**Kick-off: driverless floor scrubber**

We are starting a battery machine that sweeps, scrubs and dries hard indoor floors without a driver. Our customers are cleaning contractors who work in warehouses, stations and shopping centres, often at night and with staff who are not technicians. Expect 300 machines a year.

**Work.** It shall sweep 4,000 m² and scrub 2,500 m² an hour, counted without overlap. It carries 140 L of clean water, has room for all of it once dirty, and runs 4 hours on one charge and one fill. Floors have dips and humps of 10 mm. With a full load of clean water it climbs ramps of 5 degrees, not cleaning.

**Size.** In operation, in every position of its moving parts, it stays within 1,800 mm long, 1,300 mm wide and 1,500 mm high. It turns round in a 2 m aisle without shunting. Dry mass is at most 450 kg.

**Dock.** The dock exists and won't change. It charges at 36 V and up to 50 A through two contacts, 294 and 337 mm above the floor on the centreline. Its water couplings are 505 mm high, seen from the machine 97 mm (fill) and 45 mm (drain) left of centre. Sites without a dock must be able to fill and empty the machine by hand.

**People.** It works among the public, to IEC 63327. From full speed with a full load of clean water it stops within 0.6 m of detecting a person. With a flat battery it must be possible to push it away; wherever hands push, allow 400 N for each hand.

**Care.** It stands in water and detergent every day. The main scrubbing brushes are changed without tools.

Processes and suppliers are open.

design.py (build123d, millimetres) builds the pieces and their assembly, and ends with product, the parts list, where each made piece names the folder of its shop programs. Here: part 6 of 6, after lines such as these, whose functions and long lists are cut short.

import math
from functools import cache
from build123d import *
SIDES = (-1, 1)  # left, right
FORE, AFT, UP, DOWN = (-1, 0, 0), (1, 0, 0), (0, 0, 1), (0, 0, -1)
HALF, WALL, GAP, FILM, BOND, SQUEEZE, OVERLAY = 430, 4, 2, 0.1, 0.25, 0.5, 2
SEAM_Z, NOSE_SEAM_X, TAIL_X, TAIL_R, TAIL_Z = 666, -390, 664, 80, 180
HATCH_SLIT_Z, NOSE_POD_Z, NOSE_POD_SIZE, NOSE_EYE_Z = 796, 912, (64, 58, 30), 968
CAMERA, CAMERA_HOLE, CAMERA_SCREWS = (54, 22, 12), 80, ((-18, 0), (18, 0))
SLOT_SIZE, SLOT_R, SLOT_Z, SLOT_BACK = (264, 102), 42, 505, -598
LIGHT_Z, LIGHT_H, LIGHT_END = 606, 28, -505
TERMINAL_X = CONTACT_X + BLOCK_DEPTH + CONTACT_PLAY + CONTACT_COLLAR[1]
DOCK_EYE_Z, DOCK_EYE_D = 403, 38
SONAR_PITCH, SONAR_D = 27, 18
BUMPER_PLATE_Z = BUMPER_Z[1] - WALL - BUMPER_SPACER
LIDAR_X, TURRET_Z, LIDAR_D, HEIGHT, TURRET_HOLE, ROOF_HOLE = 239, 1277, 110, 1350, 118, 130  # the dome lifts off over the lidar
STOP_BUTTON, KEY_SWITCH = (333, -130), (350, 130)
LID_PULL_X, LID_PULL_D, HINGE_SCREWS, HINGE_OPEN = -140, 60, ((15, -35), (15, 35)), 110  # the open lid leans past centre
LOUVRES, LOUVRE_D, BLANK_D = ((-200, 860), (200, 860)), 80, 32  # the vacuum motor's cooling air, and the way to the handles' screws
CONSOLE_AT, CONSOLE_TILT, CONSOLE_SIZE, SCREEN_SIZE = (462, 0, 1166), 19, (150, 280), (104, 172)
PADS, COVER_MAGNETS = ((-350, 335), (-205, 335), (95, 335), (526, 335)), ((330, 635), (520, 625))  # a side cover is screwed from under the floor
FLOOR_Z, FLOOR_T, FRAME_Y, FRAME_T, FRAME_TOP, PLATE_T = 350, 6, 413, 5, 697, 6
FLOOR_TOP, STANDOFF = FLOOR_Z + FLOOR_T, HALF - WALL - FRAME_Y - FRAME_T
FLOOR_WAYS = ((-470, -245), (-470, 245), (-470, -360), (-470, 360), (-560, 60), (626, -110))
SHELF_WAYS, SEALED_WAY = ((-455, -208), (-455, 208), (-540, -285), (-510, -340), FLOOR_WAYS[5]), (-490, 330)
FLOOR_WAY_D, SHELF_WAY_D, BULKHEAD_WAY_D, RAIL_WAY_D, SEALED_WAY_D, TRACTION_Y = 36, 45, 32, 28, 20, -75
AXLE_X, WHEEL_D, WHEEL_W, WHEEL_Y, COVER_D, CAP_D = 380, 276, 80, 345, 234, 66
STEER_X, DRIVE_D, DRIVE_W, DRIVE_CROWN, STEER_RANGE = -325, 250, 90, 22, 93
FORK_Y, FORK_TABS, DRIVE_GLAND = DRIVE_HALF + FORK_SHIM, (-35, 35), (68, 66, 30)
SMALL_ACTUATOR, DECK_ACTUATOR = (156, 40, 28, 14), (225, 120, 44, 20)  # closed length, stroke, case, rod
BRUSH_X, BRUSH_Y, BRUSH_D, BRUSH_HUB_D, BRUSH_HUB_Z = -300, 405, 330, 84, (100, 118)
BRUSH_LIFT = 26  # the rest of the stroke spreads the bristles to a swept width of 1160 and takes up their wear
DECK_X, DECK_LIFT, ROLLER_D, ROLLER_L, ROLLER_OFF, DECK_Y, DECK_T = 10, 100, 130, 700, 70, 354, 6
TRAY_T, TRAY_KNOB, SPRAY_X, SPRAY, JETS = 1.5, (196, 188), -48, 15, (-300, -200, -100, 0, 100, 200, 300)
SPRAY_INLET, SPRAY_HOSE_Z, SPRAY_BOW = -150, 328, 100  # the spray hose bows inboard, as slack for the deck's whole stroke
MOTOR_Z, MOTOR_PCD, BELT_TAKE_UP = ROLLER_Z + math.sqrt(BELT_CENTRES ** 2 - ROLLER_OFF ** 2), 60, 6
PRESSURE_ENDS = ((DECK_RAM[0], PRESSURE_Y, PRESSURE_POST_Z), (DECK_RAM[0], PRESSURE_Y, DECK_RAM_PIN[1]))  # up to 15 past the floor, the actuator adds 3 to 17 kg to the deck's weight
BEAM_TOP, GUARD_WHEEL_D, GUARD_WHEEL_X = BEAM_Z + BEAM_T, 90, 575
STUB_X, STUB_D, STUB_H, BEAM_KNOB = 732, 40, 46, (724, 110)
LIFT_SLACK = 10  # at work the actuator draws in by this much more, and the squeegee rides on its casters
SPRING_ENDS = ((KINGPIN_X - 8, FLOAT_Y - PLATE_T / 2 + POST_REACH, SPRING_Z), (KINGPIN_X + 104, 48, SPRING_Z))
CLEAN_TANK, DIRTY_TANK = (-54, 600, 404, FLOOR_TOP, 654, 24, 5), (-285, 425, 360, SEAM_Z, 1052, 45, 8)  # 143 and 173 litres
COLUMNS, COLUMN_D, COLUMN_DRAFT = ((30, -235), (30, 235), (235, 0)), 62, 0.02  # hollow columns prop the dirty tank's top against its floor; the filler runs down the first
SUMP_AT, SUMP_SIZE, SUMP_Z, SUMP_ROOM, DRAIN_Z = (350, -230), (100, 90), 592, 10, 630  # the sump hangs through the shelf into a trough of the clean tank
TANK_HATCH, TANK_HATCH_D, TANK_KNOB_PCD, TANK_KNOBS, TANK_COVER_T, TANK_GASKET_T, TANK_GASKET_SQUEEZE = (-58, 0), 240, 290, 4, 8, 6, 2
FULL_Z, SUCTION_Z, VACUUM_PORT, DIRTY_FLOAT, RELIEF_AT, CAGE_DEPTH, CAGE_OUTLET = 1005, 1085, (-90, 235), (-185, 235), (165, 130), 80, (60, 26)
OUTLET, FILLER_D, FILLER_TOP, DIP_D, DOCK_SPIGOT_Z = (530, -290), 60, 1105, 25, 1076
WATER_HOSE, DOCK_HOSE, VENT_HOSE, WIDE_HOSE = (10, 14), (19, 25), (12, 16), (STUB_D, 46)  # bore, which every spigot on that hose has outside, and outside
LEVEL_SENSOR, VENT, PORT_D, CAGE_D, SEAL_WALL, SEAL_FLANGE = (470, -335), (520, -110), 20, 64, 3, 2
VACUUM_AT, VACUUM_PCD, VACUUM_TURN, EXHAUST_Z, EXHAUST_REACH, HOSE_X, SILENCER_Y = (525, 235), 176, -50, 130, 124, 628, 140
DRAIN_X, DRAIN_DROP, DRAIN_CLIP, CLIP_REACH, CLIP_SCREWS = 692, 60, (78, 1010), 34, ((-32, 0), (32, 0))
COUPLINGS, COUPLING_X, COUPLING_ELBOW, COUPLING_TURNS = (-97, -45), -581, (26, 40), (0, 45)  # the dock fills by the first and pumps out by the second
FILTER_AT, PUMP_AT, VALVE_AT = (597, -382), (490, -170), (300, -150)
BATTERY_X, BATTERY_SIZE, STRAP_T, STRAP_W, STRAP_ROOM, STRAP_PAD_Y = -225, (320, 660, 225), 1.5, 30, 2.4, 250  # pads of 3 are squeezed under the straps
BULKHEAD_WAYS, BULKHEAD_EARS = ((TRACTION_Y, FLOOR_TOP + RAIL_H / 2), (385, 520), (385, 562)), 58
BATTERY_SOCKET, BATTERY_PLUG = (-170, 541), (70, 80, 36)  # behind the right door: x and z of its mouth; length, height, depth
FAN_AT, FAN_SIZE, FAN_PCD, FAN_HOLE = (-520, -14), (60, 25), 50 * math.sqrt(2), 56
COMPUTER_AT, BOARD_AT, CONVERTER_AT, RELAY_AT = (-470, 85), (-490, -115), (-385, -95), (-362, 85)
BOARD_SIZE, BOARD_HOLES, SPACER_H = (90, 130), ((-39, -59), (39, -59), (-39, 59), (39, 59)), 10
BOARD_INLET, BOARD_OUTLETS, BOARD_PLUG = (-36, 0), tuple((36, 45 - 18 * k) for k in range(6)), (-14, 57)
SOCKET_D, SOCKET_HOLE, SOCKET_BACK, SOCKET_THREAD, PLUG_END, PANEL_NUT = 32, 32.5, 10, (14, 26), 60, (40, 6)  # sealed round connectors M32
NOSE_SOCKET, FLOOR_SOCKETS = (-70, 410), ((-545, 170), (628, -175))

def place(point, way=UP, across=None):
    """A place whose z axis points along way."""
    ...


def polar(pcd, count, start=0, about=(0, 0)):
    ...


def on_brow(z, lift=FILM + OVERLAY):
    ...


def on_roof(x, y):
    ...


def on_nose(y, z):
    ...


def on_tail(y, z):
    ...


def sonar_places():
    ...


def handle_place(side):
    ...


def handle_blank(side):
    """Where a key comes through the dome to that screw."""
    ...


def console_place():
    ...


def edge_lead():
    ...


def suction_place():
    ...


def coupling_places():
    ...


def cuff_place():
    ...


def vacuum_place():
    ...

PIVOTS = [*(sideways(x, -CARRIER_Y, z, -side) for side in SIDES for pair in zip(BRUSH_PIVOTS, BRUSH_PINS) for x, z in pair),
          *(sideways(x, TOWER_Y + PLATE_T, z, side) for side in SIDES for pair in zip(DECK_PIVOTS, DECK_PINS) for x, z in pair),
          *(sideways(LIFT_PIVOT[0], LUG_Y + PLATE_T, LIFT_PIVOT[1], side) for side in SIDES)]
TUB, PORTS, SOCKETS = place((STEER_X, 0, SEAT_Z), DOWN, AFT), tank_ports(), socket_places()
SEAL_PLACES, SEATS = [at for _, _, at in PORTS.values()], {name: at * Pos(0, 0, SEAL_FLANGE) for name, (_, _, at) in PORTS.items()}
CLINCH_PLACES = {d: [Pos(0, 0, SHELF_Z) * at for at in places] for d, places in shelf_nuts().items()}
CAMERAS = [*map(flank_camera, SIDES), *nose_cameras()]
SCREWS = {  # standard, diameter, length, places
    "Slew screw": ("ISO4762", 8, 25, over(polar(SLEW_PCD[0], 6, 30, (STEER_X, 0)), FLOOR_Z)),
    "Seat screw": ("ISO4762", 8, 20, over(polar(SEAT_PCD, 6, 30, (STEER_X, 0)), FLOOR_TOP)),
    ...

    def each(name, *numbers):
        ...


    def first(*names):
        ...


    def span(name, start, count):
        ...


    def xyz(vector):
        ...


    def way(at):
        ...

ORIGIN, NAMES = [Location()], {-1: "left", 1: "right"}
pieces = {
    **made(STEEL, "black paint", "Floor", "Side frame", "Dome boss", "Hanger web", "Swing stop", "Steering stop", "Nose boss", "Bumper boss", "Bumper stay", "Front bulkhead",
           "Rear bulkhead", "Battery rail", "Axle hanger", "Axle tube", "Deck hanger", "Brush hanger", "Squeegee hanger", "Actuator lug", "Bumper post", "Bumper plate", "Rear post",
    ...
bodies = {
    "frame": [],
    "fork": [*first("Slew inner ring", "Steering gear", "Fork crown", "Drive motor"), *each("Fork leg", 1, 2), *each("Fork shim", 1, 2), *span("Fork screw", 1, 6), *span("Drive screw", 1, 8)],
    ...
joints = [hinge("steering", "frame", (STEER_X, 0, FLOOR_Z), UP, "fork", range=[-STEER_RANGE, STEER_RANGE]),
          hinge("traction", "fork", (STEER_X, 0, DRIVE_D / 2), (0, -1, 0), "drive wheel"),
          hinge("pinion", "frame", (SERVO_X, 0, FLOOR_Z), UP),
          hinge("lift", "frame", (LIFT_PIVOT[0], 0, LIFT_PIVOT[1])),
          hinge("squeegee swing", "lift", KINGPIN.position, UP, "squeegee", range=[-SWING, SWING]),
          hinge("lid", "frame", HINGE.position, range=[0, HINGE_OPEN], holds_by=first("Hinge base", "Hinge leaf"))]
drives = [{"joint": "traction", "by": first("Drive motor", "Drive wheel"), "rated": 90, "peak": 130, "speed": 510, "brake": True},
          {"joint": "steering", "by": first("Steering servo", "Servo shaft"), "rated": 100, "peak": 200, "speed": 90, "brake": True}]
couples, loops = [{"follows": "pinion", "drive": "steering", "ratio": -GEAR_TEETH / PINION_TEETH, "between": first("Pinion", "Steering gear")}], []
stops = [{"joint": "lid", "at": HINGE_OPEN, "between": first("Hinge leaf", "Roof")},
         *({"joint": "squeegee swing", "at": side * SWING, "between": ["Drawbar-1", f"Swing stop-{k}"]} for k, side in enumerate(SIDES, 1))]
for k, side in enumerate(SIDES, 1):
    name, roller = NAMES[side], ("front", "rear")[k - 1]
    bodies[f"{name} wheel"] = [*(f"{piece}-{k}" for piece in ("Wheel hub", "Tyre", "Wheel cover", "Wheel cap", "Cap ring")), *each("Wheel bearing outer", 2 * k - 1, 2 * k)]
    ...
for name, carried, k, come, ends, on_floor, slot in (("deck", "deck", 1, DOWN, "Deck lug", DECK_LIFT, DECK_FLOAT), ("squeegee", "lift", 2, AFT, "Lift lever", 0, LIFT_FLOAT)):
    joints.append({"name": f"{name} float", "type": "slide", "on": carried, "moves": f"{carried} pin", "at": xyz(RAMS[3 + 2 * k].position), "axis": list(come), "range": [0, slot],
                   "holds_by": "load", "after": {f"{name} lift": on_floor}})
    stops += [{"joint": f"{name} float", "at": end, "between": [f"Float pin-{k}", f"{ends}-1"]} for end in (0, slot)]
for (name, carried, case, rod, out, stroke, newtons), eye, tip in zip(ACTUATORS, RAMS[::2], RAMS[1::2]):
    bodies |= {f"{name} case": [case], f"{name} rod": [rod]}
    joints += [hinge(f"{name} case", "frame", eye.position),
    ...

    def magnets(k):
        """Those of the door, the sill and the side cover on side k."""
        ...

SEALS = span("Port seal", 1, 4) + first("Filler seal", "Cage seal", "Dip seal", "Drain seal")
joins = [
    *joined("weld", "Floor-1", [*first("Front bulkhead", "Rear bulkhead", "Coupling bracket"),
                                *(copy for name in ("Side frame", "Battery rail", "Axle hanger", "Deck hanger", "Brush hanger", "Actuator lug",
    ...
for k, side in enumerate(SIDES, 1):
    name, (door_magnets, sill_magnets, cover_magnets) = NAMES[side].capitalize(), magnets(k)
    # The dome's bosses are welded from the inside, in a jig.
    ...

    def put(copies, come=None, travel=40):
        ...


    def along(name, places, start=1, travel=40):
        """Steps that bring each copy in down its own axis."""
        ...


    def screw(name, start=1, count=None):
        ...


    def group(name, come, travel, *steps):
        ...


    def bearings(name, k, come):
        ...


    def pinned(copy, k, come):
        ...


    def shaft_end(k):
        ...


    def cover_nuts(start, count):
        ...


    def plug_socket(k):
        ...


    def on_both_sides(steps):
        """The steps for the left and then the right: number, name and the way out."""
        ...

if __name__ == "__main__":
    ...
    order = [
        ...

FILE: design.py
        *on_both_sides(lambda k, name, out, inward: [
            *group(f"{name} side cover", out, 90, put(f"{name} side cover-1"), put(span("Pad", 4 * k - 3, 4) + magnets(k)[2], inward), put(span("Pad insert", 4 * k - 3, 4), inward, 10)),
            *({"put": [f"Pad screw-{n}"], "path": [[0, 14 * inward[1], 0], *[[137, 0, 0]] * (0 < x < AXLE_X), [0, 0, -360]]} for n, (x, z) in enumerate(PADS, 4 * k - 3))]),
        *group("clean tank", UP, 380, put("Clean tank-1"), put(span("Tank insert", 1, 4) + first("Outlet fitting", "Drain cock"), DOWN), put(SEALS[2:5], UP),
               put(first("Level sensor", "Vent"), UP, 300)),
        put(each("Tank screw", 1, 2, 4), DOWN, 360), {"put": ["Tank screw-3"], "path": [[0, 0, -20], [160, 0, 0]]},
        put(first("Filter", "Pump", "Solenoid valve"), DOWN, 200), *screw("Pump screw"),
        put("Battery-1", UP, 300),  # later, unplugged behind the right door, it slides out with its straps
        *(step for k in (1, 2) for step in group(f"strap {k}", UP, 300, put(f"Battery strap-{k}"), put(span("Strap pad", 2 * k - 1, 2), DOWN))), *screw("Strap screw"),
        put("Battery plug-1", FORE, 28),
        put(span("Motor driver", 1, 4) + each("Small driver", 1, 2) + each("Fuse block", 1, 2) + first("Contactor", "Main fuse", "Branch fuse", "Precharge"), UP, 340),
        *screw("Driver screw"), put(span("Bulkhead grommet", 1, 3), FORE, 10),
        *group("contacts", FORE, 60, put("Contact block-1"), put(span("Contact post", 1, 4), AFT), put(each("Charging contact", 1, 2), FORE), *screw("Contact screw")), *screw("Block screw"),
        *group("shelf", UP, 110, put("Shelf-1"), put(span("Shelf rib", 1, 3), DOWN), put(each("Dome tab", 1, 2) + first("Dam"), UP),
               *along("Small clinch nut", CLINCH_PLACES[5]), *along("Large clinch nut", CLINCH_PLACES[6]), put(span("Shelf grommet", 1, 5) + first("Sealing grommet"), UP, 10),
               put(first("Computer", "Converter", "Safety relay") + span("Board spacer", 1, 4) + span("Vacuum mount", 1, 3), UP), *screw("Computer screw"),
               put("Power board-1", UP), *screw("Board screw"), put("Fan-1", UP), *screw("Fan screw"), put("Box gasket-1", UP, 60),
               *group("box", UP, 90, put("Electronics cover-1"), *(step for k in (1, 2, 3) for step in plug_socket(k))), *screw("Box screw"),
               put("Vacuum motor-1", UP), *screw("Vacuum screw"),
               *group("dirty tank", UP, 240, put("Dirty tank-1"), put(span("Tank insert", 5, 5), DOWN), put(span("Tank insert", 10, 4) + SEALS[:2] + SEALS[5:7], UP),
                      put(first("Suction pipe", "Drain seal"), AFT, 60), put(first("Float cage", "Float switch", "Relief valve", "Basket", "Dip tube"), UP, 470),
                      put("Tank gasket-1", UP), put("Tank cover-1", UP), put(span("Tank knob", 1, TANK_KNOBS), UP)),
               *screw("Tank screw", 5, 5)),
        *group("hoop", UP, 400, put("Hoop tube-1"), *on_both_sides(lambda k, name, out, inward: [put(f"Hoop leg-{k}", out), put(f"Handle block-{k}", UP)]),
               put(each("Mast plate", 1, 2), UP), put("Lidar plate-1", UP), put(first("Roof lidar", "Lidar window"), UP), *screw("Lidar screw")),
        put(span("Shim", 1, 12), UP, 30), *screw("Shelf screw"), put("Filler-1", UP, 430), put("Filler cap-1", UP), put("Drain pipe-1", AFT, 280),

        *group("rear panel", AFT, 70, put("Rear panel-1"), put(each("Sonar", 7, 8), AFT)), *screw("Rear screw"),
        *group("bumper", FORE, 300, put("Bumper cover-1"), put("Safety edge-1", FORE, 260)), *screw("Bumper screw"), *screw("Bumper top screw"),
        put("Planar lidar-1", UP, 20), *screw("Scanner screw"),
        *group("nose", FORE, 300, put("Nose-1"), put(each("Nose ledge", 1, 2), AFT, 300), *group("slot", AFT, 90, put("Slot liner-1"), put("Slot sensor-1", UP)), put("Light strip-1", FORE, 200),
               put("Dock eye-1", way(on_nose(0, DOCK_EYE_Z))), *along("Sonar", sonar_places()[:4]), *along("Sonar lip", sonar_places()[2:4]), put("Slot lip-1", FORE)),
        *screw("Nose screw"),
        *group("dome", UP, 700, put("Dome-1"), put("Lid seal-1", UP), put("Seam strip-1", DOWN, 480),
               *group("roof", UP, 40, put("Roof-1"), put("Turret-1", UP),
                      *(step for k, (names, at) in enumerate(((("Stop switch", "Stop button"), STOP_BUTTON), (("Key switch", "Switch key"), KEY_SWITCH)), 1)
                        for step in (put(first(*names), way(on_roof(*at)), 60), put(f"Switch nut-{k}", [-v for v in way(on_roof(*at))], 50)))),
               put("Console-1", UP, 80), put("Touch screen-1", way(console_place())), *along("Louvre", [on_tail(y, z) for y, z in LOUVRES]),
               put("Hose clip-1", way(on_tail(*DRAIN_CLIP))), *screw("Clip screw"), *cover_nuts(19, 2),
               put("Speaker-1", way(on_brow(HATCH_SLIT_Z))),
               *group("nose panel", FORE, 60, put("Nose panel-1"), *along("Camera", CAMERAS[2:], 3), *screw("Camera screw", 5, 4)), put("Nose hatch-1", FORE),
               *on_both_sides(lambda k, name, out, inward: [
                   put(f"{name} flank panel-1", out), *screw("Flank screw", 7 * k - 6, 7), *cover_nuts(7 * k - 2, 7), *along("Sonar", [sonar_places()[3 + k]], 4 + k),
                   *group(f"{name} pod", out, 60, put(f"{name} pod-1"), *along("Camera", [CAMERAS[k - 1]], k), *screw("Camera screw", 2 * k - 1, 2))]),
               *group("lid", UP, 40, put("Lid-1"), put("Lid pull-1", way(on_roof(LID_PULL_X, 0)))), put(first("Hinge base", "Hinge leaf"), UP), *screw("Hinge screw"), *cover_nuts(1, 4)),
        *screw("Dome screw"), *screw("Tail screw"), put("Drain cuff-1", way(cuff_place()), 60),
        put(each("Handle", 1, 2), way(handle_place(1)), 100), *along("Handle screw", SCREWS["Handle screw"][3], travel=120), *along("Blank", [handle_blank(side) for side in SIDES]),
        # Rollers and tray go in as they are changed in service: with the deck raised and the sills off.
        *on_both_sides(lambda k, name, out, inward: [
            put(f"Roller-{3 - k}", out, ROLLER_L + 80),
            {"group": f"{name} roller door", "steps": [put(f"Roller door-{k}"), put(f"Bearing housing-{k + 2}", out), *screw("Housing screw", 4 * k + 5, 4), *bearings("Spindle", k + 2, out),
                                                       *pinned(f"Idler spindle-{k}", k + 2, out), *shaft_end(k + 2)]},
            {"put": [f"@{name} roller door"], "path": [[0, 42 * out[1], 0], [0, 0, -30], [0, 100 * out[1], 0]]},
            {"put": span("Door knob", 2 * k - 1, 2), "path": [[0, 14 * out[1], 0], [0, 0, -30], [0, 100 * out[1], 0]]}]),
        *group("tray", (0, -1, 0), 2 * DECK_Y + 90, put("Tray-1"), put("Tray end-1", UP, 60), put("Tray front-1", (0, -1, 0))), put("Tray knob-1", (0, -1, 0), 12),
        *on_both_sides(lambda k, name, out, inward: [
            *group(f"{name} door", out, 40, put(f"{name} door-1"), put(magnets(k)[0], inward)),
            *group(f"{name} sill", out, 40, put(f"{name} sill-1"), put(magnets(k)[1] + [f"Skirt-{k}"], inward), put(f"Slit lip-{k}", out)),
            put(f"Side brush-{k}", DOWN), *shaft_end(6 + k)]),

        *group("squeegee", AFT, 200, put("Squeegee beam-1"), put("Suction stub-1", UP), put(first("Front strip", "Rear strip"), DOWN), put(first("Front blade", "Rear blade"), DOWN, 70),
               put(first("Front band", "Rear band"), DOWN, 70), *screw("Blade screw"), put(each("Caster bracket", 1, 2), UP), put(each("Squeegee knob", 3, 4), UP),
               *(step for k in (1, 2) for step in group(f"guard wheel {k}", UP, 20, put(f"Eye screw-{6 + k}"), put(f"Guard wheel-{k}", DOWN, 45), put(f"Pivot nut-{len(PIVOTS) + 6 + k}", DOWN, 15))),
               *(put([f"Caster stem-{k}", f"Caster fork-{k}", f"Caster wheel-{k}"], DOWN) for k in (1, 2)), put(each("Wing knob", 1, 2), UP)),
        put(each("Squeegee knob", 1, 2), UP, 18)]

    def run(d, finish, *route, bend=3.3):
        """A cable or hose along corners that are rounded to three diameters and more. A name sets the body that carries what follows."""
        body, points, through = "frame", [], []
        for item in route:
            body, points = (item, points) if isinstance(item, str) else (body, points + [(body, Vector(item))])
        legs = [(b - a).normalized() for (_, a), (_, b) in zip(points, points[1:])]
        for (body, point), before, after in zip(points, legs[:1] + legs, legs + legs[-1:]):
            reach = bend * d * math.tan(math.acos(min(before.dot(after), 1)) / 2)
            through += [[body, xyz(point - before * reach), xyz(before)], [body, xyz(point + after * reach), xyz(after)]][:1 + (reach > 0.1)]
        return {"d": d, "finish": finish, "through": through}

    def twin(d, finish, apart, *route):
        """Both leads of a two-wire part, side by side."""
        return [run(d, finish, *(Vector(point) + Vector(apart) * side / 2 for point in route)) for side in SIDES]

    def behind(at, *depths):
        return [(at * Pos(0, 0, -depth)).position for depth in depths]

    def terminal(point, z):
        """From a terminal of the power board up to a height."""
        return [(BOARD_AT[0] + point[0], BOARD_AT[1] + point[1], level_z) for level_z in (SEAM_Z + SPACER_H + 1.6, z)]

    def lead(k):
        """The way out of camera k."""
        return behind(CAMERAS[k], CAMERA[2], CAMERA[2] + 28)

    def from_box(k, n, z):
        """Lead n out of plug k on the electronics cover, up to a height."""
        start = (SOCKETS[k][0] * Pos(*polar(16, 6)[n], PLUG_END)).position
        return [start, (start.X, start.Y, z)]

    def dome_lead(d, finish, k, n, *route):
        """From the left or right plug it is tied along the dome's wall, outside the hoses, so that it lifts off with the dome."""
        side, z = SIDES[k], 850 + 7 * n
        return run(d, finish, *from_box(k, n, z), (-555, side * 225, z), (-495, side * 335, z), (-380, side * 395, z), *route)

    def under_roof(side, x):
        return [(x, side * 395, 1000), (x, side * 345, 1085), (x, side * 270, 1130)]

    def from_battery(d, finish, dy, z, *route):
        """From the battery's plug through the front bulkhead."""
        (x, _), y, way_y = BATTERY_SOCKET, (BATTERY_SIZE[1] + BATTERY_PLUG[2]) / 2 + 1 + dy, BULKHEAD_WAYS[1][0] + dy
        return run(d, finish, (x - BATTERY_PLUG[0], y, z), (-265, y, z), (-300, way_y + 16, z), (-360, way_y, z), *route)

    # Rails. The key switch wakes the battery's protection board. 36 V: battery, its plug, 125 A fuse, and from there the contactor and, by the 20 A fuse, the converter.
    # Switched 36 V: the precharge module fills the drivers' capacitors, then the contactor feeds two fuse blocks, whose bars take the returns. Each branch has its own fuse and cable:
    # left 60 A traction (10 mm2), 30 A roller (4 mm2), 20 A small driver (2.5 mm2); right 15 A steering, 30 A roller, 20 A small driver, 25 A vacuum motor (16 A, 2.5 mm2).
    # 12 V, 20 A: the converter, which limits its current, to the power board (2.5 mm2), which fuses it for the computer with all its sensors (10 A, for 6.9 A), the safety controller
    # with the coils of contactor and precharge (3 A, for 1.5 A), pump, solenoid valve, fan and light strip, and switches the last four.
    # Drivers, 60 A: left inner for traction (25 A, 45 A peak, a torsion cable of 3 x 4 mm2 with brake and encoder pairs), right inner for steering (6 A, brake, absolute encoder),
    # the outer ones for the rollers (14 A each). Small drivers, 10 A a channel: left for the left brush, its lift and the deck lift, right for the right brush, its lift and the
    # squeegee lift; each lift's potentiometer sets its working height. A signal cable chains the six drivers with CAN and both channels of safe torque off.
    # The computer starts and stops the vacuum motor by CAN, and the float switch, in series with the motor's enable input, stops it when the tank is full.
    # The stop button, the safety edge and the planar lidar's protective field (0.8 m ahead, for a stop in 0.5 m from 1.1 m/s) open the safety controller. It takes the torque off
    # the drivers and drops the contactor, whose mirror contact it reads before any restart; the brakes close. It holds reversing, watched by the rear sonars, to 0.2 m/s.
    # With the key at push the contactor closes, the torque stays off, and the drivers release both brakes, which the stop button closes again; with a flat battery, the lever on the drive releases its brake.
    # Lidars (Ethernet), cameras (USB), screen, speaker, float switch, level sensor and the chained sonar and infrared sensors go to the computer.
    # The charging contacts go to the fused charge port of the battery's protection board, which keeps them dead until docked.
    WIRE, PLUS, SIGNAL, HOSE, SONARS = "black rubber", "red rubber", "grey rubber", "#505458 rubber", sonar_places()
    LOW_WAY, HIGH_WAY, RAIL_Z = (z for _, z in BULKHEAD_WAYS[1:] + BULKHEAD_WAYS[:1])
    NOSE_PLUG, EDGE_PLUG, REAR_PLUG = (at for at, _ in SOCKETS[3:])
    EXHAUST = (vacuum_place() * Pos(EXHAUST_REACH, 0, EXHAUST_Z - DRAIN_DROP + 20)).position
    CAGE, DRIVE_LEAD = (SEATS["Float cage"] * Pos(CAGE_OUTLET[0] - 20, 0, CAGE_OUTLET[1])).position, (STEER_X + DRIVE_GLAND[0], DRIVE_GLAND[1])
    FILL_TAIL, DUMP_TAIL = (at * place((COUPLING_ELBOW[1] - 14, 0, -COUPLING_ELBOW[0]), FORE) for at in coupling_places())
    cables = [
        from_battery(10, PLUS, -3, HIGH_WAY - 3, (-504, 382, HIGH_WAY - 3), (-504, 170, 605), (-433, 170, 605)),  # battery to fuse
        run(10, PLUS, (-433, 130, 605), (-500, 130, 605), (-500, -130, 605), (-459, -130, 605)),  # fuse to contactor
        run(10, PLUS, (-459, -170, 605), (-500, -170, 605), (-500, -210, 545), (-433, -210, 545)),  # contactor to the left fuse block
        from_battery(10, WIRE, -3, LOW_WAY + 3, (-500, 382, LOW_WAY + 3), (-500, 250, 545), (-433, 250, 545)),  # battery's minus to the right fuse block
        *(run(10, finish, (-425, -184, z), (-522, -184, z), (-522, 184, z), (-425, 184, z)) for finish, z in ((PLUS, 546), (WIRE, 533))),  # from block to block
        *(run(d, WIRE, (-410, y, 525), (-410, y, 503)) for d, y in ((14, -181), (8, 180), (10, -280), (10, 280))),  # branches to the drivers
        *(run(8, WIRE, (-410, side * 274, 565), (-410, side * 274, 575)) for side in SIDES),
        *twin(3, PLUS, (6, 0, 0), (-408, -106, 557), (-408, -106, 575)),  # precharge
        run(5, SIGNAL, (-412, -102, 480), (-412, 102, 480)),  # CAN and safe torque off, from driver to driver
        *(run(5, SIGNAL, (-416, side * 198, 475), (-416, side * 262, 475)) for side in SIDES),
        *(run(5, SIGNAL, (-410, side * 330, 503), (-410, side * 330, 575)) for side in SIDES),
        # Traction: a loose loop under the battery shares the steering's twist, 140 degrees a metre.
        run(14, WIRE, (-437, -130, 470), (-490, -130, 470), (-490, TRACTION_Y, RAIL_Z), (-205, TRACTION_Y, RAIL_Z), (-205, 150, RAIL_Z), (-305, 150, RAIL_Z), (STEER_X, 0, RAIL_Z),
            "fork", (STEER_X, 0, 264), (*DRIVE_LEAD, 264), (*DRIVE_LEAD, DRIVE_D / 2 + DRIVE_GLAND[2])),
        run(8, WIRE, (-437, 120, 470), (-475, 120, 470), (-475, 120, 526), (-475, 42, 526)),  # steering
        run(5, WIRE, (-425, -275, 590), (-459, -246, 590), (-459, -246, 331), (-150, -246, 331), (-150, -135, 331), "deck lift case", (-162, -100, 310), (-162, -64, 310)),
        run(5, WIRE, (-425, 275, 590), (-459, 246, 590), (-459, 246, 331), (-120, 246, 338), (-120, 145, 338), (320, 145, 338), (380, 120, 323),
            "squeegee lift case", (380, 80, 323), (380, 40.6, 323)),
        run(9, WIRE, (-425, 276, 556), (-445, 276, 556), (-470, 300, 556), (*SEALED_WAY, 556), (*SEALED_WAY, 730), (-400, 380, 730), (VACUUM_AT[0], 380, 730), (VACUUM_AT[0], VACUUM_AT[1] + 48, 730)),
        run(6, PLUS, (-406, 106, 585), (-406, 106, 557)),
        run(6, PLUS, (-425, 65, 545), (-452, 65, 545), (-452, 65, 645), (-452, -202, 645), (-452, -202, 690), (-385, -202, 690), (-385, -145, 690)),  # converter
        run(6, WIRE, (-412, -216, 565), (-412, -216, 600), (-446, -216, 635), (-446, -216, 690), (-370, -216, 690), (-370, -145, 690)),
        run(8, PLUS, (-400, -115, 702), (-400, -115, 732), *terminal(BOARD_INLET, 732)[::-1]),  # 12 V to the board
        run(6, PLUS, *terminal(BOARD_OUTLETS[0], 700), (-454, 23, 700)),  # computer
        run(4, PLUS, *terminal(BOARD_OUTLETS[1], 716), (-375, -60, 718), (-375, 10, 716), (-375, 26, 700), (-375, 44, 700)),  # safety controller
        run(3, WIRE, *terminal(BOARD_OUTLETS[4], 708), (FAN_AT[0], FAN_AT[1] - 29, 712), (FAN_AT[0], FAN_AT[1] - 29, SEAM_Z + FAN_SIZE[1])),  # fan
        run(4, SIGNAL, *terminal(BOARD_PLUG, 700), (-504, 23, 700)),  # the board's switching inputs
        run(5, WIRE, (-355, 44, 706), (-355, -20, 706), (-436, -20, 706), (-443, -196, 706), (-443, -196, 635)),  # contactor's coil and mirror contact, precharge
        run(4, SIGNAL, (-447, 147, 700), (-447, 200, 700), (-447, 200, 575), (-436, 150, 570), (-410, 150, 535), (-410, 150, 503)),  # CAN
        run(5, SIGNAL, (-375, 126, 690), (-375, 206, 690), (-441, 206, 690), (-441, 206, 568), (-432, 162, 563), (-410, 162, 535), (-410, 162, 503)),  # safe torque off, brake release
        run(5, WIRE, *terminal(BOARD_OUTLETS[3], 718), (-464, -216, 718), (-464, -216, 630), (-477, -240, 560), (-477, -240, 318), (-420, -238, 343), (-120, -238, 343),
            (-120, -105, 343), (250, -105, 343), (300, -105, 298), (300, -135, 298)),  # solenoid valve
        run(5, WIRE, *terminal(BOARD_OUTLETS[2], 724), (-457, -222, 724), (-457, -222, 630), (-468, -233, 560), (-468, -233, 324), (-420, -231, 343), (-127, -231, 343),
            (-127, -98, 343), (320, -98, 343), (365, -110, 292), (385, -170, 292), (420, -170, 292)),  # pump
        from_battery(6, PLUS, 6, HIGH_WAY + 5, (-506, 391, HIGH_WAY + 5), (-552, 200, 572), (-566, 54, 572), (-566, 54, 322), (-600, 18, 337), (TERMINAL_X + 5, 18, 337)),  # charging
        from_battery(6, WIRE, 6, LOW_WAY - 5, (-506, 391, LOW_WAY - 5), (-552, 200, 515), (-566, 65, 515), (-566, 65, 294), (-592, 18, 294), (TERMINAL_X + 5, 18, 294)),
        from_battery(4, SIGNAL, -4, HIGH_WAY + 8, (-440, 381, HIGH_WAY + 8), (-452, 381, 646), (-452, 224, 646), (-452, 224, 716), (-416, 196, 716), (-416, 196, 738)),  # key switch
        run(5, SIGNAL, (-470, 147, 700), (-466, 200, 700), (-466, 200, 645), (-553, 56, 620), (-553, 56, 200), (-566, 4, 200), (-588, 4, 200)),  # planar lidar
        run(4, SIGNAL, (-365, 126, 706), (-365, 212, 706), (-458, 212, 706), (-458, 212, 640), (-553, 65, 612), (-553, 65, 194), (-566, -4, 194), (-588, -4, 194)),  # its protective field
        run(4, SIGNAL, (-355, 126, 698), (-355, 218, 698), (-464, 218, 698), (-464, 218, 630), (*FLOOR_SOCKETS[0], 450), *behind(EDGE_PLUG, SOCKET_BACK)),  # safety edge
        run(4, SIGNAL, *behind(EDGE_PLUG, -PLUG_END), (*FLOOR_SOCKETS[0], BUMPER_PLATE_Z + 5), (-590, 192, BUMPER_PLATE_Z + 5), *behind(edge_lead(), 20, -FILM)),
        run(3, WIRE, *terminal(BOARD_OUTLETS[5], 698), (-468, -200, 698), (-468, -200, 640), (-530, -100, 600), (-530, -20, 450), *behind(NOSE_PLUG * Pos(6, 0, 0), 36, SOCKET_BACK)),  # light strip
        run(5, SIGNAL, (-490, 147, 700), (-490, 168, 700), (-470, 207, 700), (-470, 207, 628), (-535, 30, 596), (-535, 30, 405), *behind(NOSE_PLUG * Pos(-5, 0, 0), 42, SOCKET_BACK)),  # nose sensors
        run(3, WIRE, (-630, -87, 414), (-612, -160, 414), (-606, -160, LIGHT_Z), *behind(on_nose(-100, LIGHT_Z), 40, -FILM)),
        run(3, SIGNAL, (-630, -53, 410), (-625, 0, DOCK_EYE_Z), *behind(on_nose(0, DOCK_EYE_Z), 20)),
        run(3, SIGNAL, (-622, -87, 408), (-600, -154, 408), (-596, -154, 596), (-626, 0, 596), (-626, 0, 567)),  # slot sensor, and on in a chain to the sonars
        *(run(8, SIGNAL, (-415, y, 706), (-415, end, 706), (-415, end, 738)) for y, end in ((147, 184), (23, -4))),  # computer to the sockets
        run(8, SIGNAL, (-432, 23, 696), (-432, -160, 696), (-412, -190, 706), (-412, -190, 738)),
        run(4, PLUS, (-346, 44, 698), (-346, -10, 698), (-334, -60, 712), (-334, -184, 712), (-404, -184, 712), (-404, -184, 738)),  # stop button

        dome_lead(4, PLUS, 0, 2, (170, -395, 864), *under_roof(-1, 170), (STOP_BUTTON[0], -200, 1100), *behind(on_roof(*STOP_BUTTON), 76, 48)),
        dome_lead(4, SIGNAL, 1, 2, (170, 395, 864), *under_roof(1, 170), (KEY_SWITCH[0], 190, 1116), *behind(on_roof(*KEY_SWITCH), 66, 40)),
        dome_lead(5, SIGNAL, 1, 3, (150, 395, 871), *under_roof(1, 150), (200, 200, 1156), (300, 75, 1160), (385, 30, 1158), (CONSOLE_AT[0] - 48, 0, 1152), *behind(console_place() * Pos(-32, 0, 0), 4)),  # screen
        run(4, SIGNAL, *from_box(0, 3, 836), (-510, -40, 836), *behind(on_brow(HATCH_SLIT_Z), 70, 25.5)),  # speaker
        *(run(4, SIGNAL, *from_box(k, 4, 890), *lead(2 + k)[::-1]) for k in (0, 1)),  # nose cameras
        run(6, SIGNAL, *from_box(2, 1, 836), (-320, 367, 836), (440, 367, 836), (440, 31, 836), (440, 31, 1125), (300, 31, 1125), (LIDAR_X, 0, 1125), (LIDAR_X, 0, TURRET_Z)),
        run(4, SIGNAL, *from_box(2, 2, 828), (-326, 367, 828), (400, 367, 828), (VACUUM_AT[0], 340, 745), (VACUUM_AT[0], VACUUM_AT[1] + 48, 745)),  # vacuum motor's CAN and enable
        run(4, SIGNAL, *from_box(2, 0, 844), (-300, DIRTY_FLOAT[1], 844), (-300, DIRTY_FLOAT[1], 1082), (*DIRTY_FLOAT, 1082), *behind(SEATS["Float switch"], -8)),
        run(4, SIGNAL, *from_box(2, 5, 836), (-320, -367, 836), (400, -367, 836), (*LEVEL_SENSOR, 760), *behind(SEATS["Level sensor"], -8)),
        run(4, SIGNAL, *from_box(2, 4, 828), (-326, -367, 828), (440, -367, 828), (626, -124, 760), (626, -124, 420), *behind(REAR_PLUG, 44, SOCKET_BACK)),  # rear sonars
        run(3, SIGNAL, *behind(REAR_PLUG * Pos(5, 0, 0), -PLUG_END, -PLUG_END - 36), *behind(SONARS[6] * Pos(SONAR_PITCH / 2, 0, 0), 30, 9)),
        run(3, SIGNAL, *behind(REAR_PLUG * Pos(-5, 0, 0), -PLUG_END, -PLUG_END - 36), (580, -150, 260), *behind(SONARS[7] * Pos(-SONAR_PITCH / 2, 0, 0), 84, 9)),

        # Air: squeegee, tank, float cage, vacuum motor, and out under the floor.
        run(WIDE_HOSE[1], HOSE, "squeegee", (STUB_X, 0, BEAM_TOP + STUB_H), (STUB_X, 0, 158), "frame", (HOSE_X, 0, 320), (HOSE_X, 0, 690), (545, 0, SUCTION_Z), *behind(suction_place(), -18)),
        run(WIDE_HOSE[1], HOSE, CAGE, (*VACUUM_AT, CAGE.Z), (*VACUUM_AT, 882)),
        run(WIDE_HOSE[1], HOSE, EXHAUST, EXHAUST + Vector(0, 0, -36), (HOSE_X, SILENCER_Y, 650), (HOSE_X, SILENCER_Y, FLOOR_Z + 24)),
        # The drain hose is taken from its clip and lowered to a gully.
        run(WIDE_HOSE[1], HOSE, (DRAIN_X, SUMP_AT[1], DRAIN_Z - DRAIN_DROP + 20), (DRAIN_X, SUMP_AT[1], 410), (DRAIN_X, DRAIN_CLIP[0], 410), (DRAIN_X, DRAIN_CLIP[0], 700), *behind(cuff_place(), 140, 40)),
        # The dock fills the clean tank and empties the dirty one.
        run(DOCK_HOSE[1], "clear", *behind(FILL_TAIL, 0, 40), (*SHELF_WAYS[2], SLOT_Z), (*SHELF_WAYS[2], 720), (-270, -272, DOCK_SPIGOT_Z), (-120, COLUMNS[0][1], DOCK_SPIGOT_Z),
            (COLUMNS[0][0] - 42, COLUMNS[0][1], DOCK_SPIGOT_Z)),
        run(DOCK_HOSE[1], HOSE, *behind(DUMP_TAIL, 0, 108), (*SHELF_WAYS[3], 410), (*SHELF_WAYS[3], 720), (-275, -300, DOCK_SPIGOT_Z), (90, -305, DOCK_SPIGOT_Z), (240, SUMP_AT[1], DOCK_SPIGOT_Z),
            (SUMP_AT[0] - 42, SUMP_AT[1], DOCK_SPIGOT_Z)),
        run(VENT_HOSE[1], "clear", (*VENT, 674), (*VENT, 742), (*FLOOR_WAYS[5], 742), (*FLOOR_WAYS[5], 300)),  # overflow
        run(WATER_HOSE[1], "clear", (*OUTLET, 342), (*OUTLET, 284), (576, -353, 284)),  # tank, filter, pump, valve, spray bar
        run(WATER_HOSE[1], "clear", (597, -346, 310), (597, -305, 310), (540, -255, 308), (540, -212, 308)),
        run(WATER_HOSE[1], "clear", (540, -128, 308), (540, -72, 308), (420, -72, 308), (375, -150, 328), (330, -150, 328)),
        run(WATER_HOSE[1], "clear", (270, VALVE_AT[1], SPRAY_HOSE_Z), (235, VALVE_AT[1], SPRAY_HOSE_Z), (110, SPRAY_INLET + SPRAY_BOW, SPRAY_HOSE_Z),
            "deck", (SPRAY_X, SPRAY_INLET, SPRAY_HOSE_Z), (SPRAY_X, SPRAY_INLET, 262), bend=4)]

    for k, side in enumerate(SIDES):
        name, corner, cheek, flank_sonar = NAMES[side], *(SONARS[n + k] * Pos(SONAR_PITCH / 2, 0, 0) for n in (2, 0, 4))
        cables += [
            run(6, WIRE, (-425, side * 347, 590), (-464, side * 356, 590), (-464, side * 356, 310), (-430, side * 385, 310), (-385, side * 385, 305), f"{name} carrier",
                (BRUSH_X, side * 347, 305), (BRUSH_X, side * 347, 275)),
            run(5, WIRE, (-425, side * 340, 615), (-478, side * 354, 615), (-478, side * 354, 280), f"{name} brush lift case", (-435, side * 349, 280), (-409, side * 349, 280)),
            run(10, WIRE, (-437, side * 268, 440), (-474, side * 253, 440), (-474, side * 253, 250), (-355, side * 250, 250), "deck", (-162, side * 250, MOTOR_Z), (-35, side * 250, MOTOR_Z)),
            dome_lead(4, SIGNAL, k, 1, (lead(k)[1].X, side * 395, 857), *lead(k)[::-1]),
            dome_lead(3, SIGNAL, k, 0, (flank_sonar.position.X, side * 395, 850), (flank_sonar.position.X, side * 395, 702), *behind(flank_sonar * Pos(0, -side * 4, 0), 9)),
            run(3, SIGNAL, (-626, side * 8, 565), (-610, side * 100, 575), *behind(cheek, 36, 9)),
            run(3, SIGNAL, *behind(cheek * Pos(-SONAR_PITCH, 0, 0), 9, 36), (-575, side * 320, corner.position.Z), (-530, side * 384, corner.position.Z), (-480, side * 410, corner.position.Z),
                (-452, side * 420, corner.position.Z), (-438, side * 422, corner.position.Z))]

    product = {
        "name": "Driverless floor scrubber", "yearly": 300, "pieces": pieces, "bodies": bodies, "joins": joins, "joints": joints, "stops": stops, "loops": loops, "couples": couples, "drives": drives,
        "rolls": {"along": list(FORE), "driven_by": "traction", "wheels": [["traction", "Drive wheel-1"], ["left wheel", "Tyre-1"], ["right wheel", "Tyre-2"],
                                                                         ["left caster wheel", "Caster wheel-1"], ["right caster wheel", "Caster wheel-2"]]},
        "springs": [{"copy": f"{name} spring-{k}", **{end: [body, [x, side * y, z]] for end, body, (x, y, z) in zip(("from", "to"), between, ends)}}
                    for name, between, ends in (("Centring", ("lift", "squeegee"), SPRING_ENDS), ("Pressure", ("deck", "deck pin"), PRESSURE_ENDS)) for k, side in enumerate(SIDES, 1)],
        "cables": cables, "order": order,
        "tools": [{"on": "Clean tank-1", "at": [(CLEAN_TANK[0] + CLEAN_TANK[1]) / 2, 0, (CLEAN_TANK[3] + CLEAN_TANK[4]) / 2], "payload_kg": 140}],  # the water that it carries
        "carries": [{"on": ["Clean tank-1"], "newtons": 1370}, {"on": ["Dirty tank-1"], "newtons": 1670}],
        "show": [{"light": True, "move": {"deck lift": DECK_LIFT, "deck float": 0, "squeegee lift": 0, "squeegee float": 0}, "seconds": 0.8},
                 {"move": {"deck lift": DECK_LIFT + 12, "deck float": 12, "squeegee lift": -LIFT_SLACK, "squeegee float": LIFT_SLACK}, "seconds": 0.3},
                 {"move": {"traction": 360, "left brush": 720, "right brush": 720, "front roller": 1440, "rear roller": 1440}, "seconds": 2.3, "steady": True},
                 {"move": {"steering": 60, "squeegee swing": 15, "left brush": 1080, "right brush": 1080, "front roller": 2160, "rear roller": 2160}, "seconds": 1},
                 {"move": {"steering": -40, "squeegee swing": 0, "deck lift": 0, "deck float": 0, "left brush lift": -BRUSH_LIFT, "right brush lift": -BRUSH_LIFT,
                           "squeegee lift": SMALL_ACTUATOR[1] - LIFT_SLACK, "squeegee float": 0}, "seconds": 1.2},
                 {"move": {"steering": 0, "lid": 60}, "seconds": 1}],
        "spec": {"size": [None, None, HEIGHT], "grams": 430000, "volts": 36, "run_hours": 4,
                 "loads": [{"on": f"Handle-{k}", "newtons": 400, "way": list(FORE), "at": xyz(handle_place(side).position)} for k, side in enumerate(SIDES, 1)],
                 "flows": [{"of": "water", "in": [COLUMNS[0][0] - 54, COLUMNS[0][1], DOCK_SPIGOT_Z], "out": [*OUTLET, FLOOR_TOP - 16], "bore": 8},
                           {"of": "air", "in": xyz((suction_place() * Pos(0, 0, 34)).position), "out": xyz((SEATS["Float cage"] * Pos(CAGE_OUTLET[0] - 4, 0, CAGE_OUTLET[1])).position), "bore": 25},
                           {"of": "water", "in": [*SUMP_AT, SEAM_Z + 60], "out": [DRAIN_X, SUMP_AT[1], DRAIN_Z - DRAIN_DROP + 4], "bore": 32}]}}
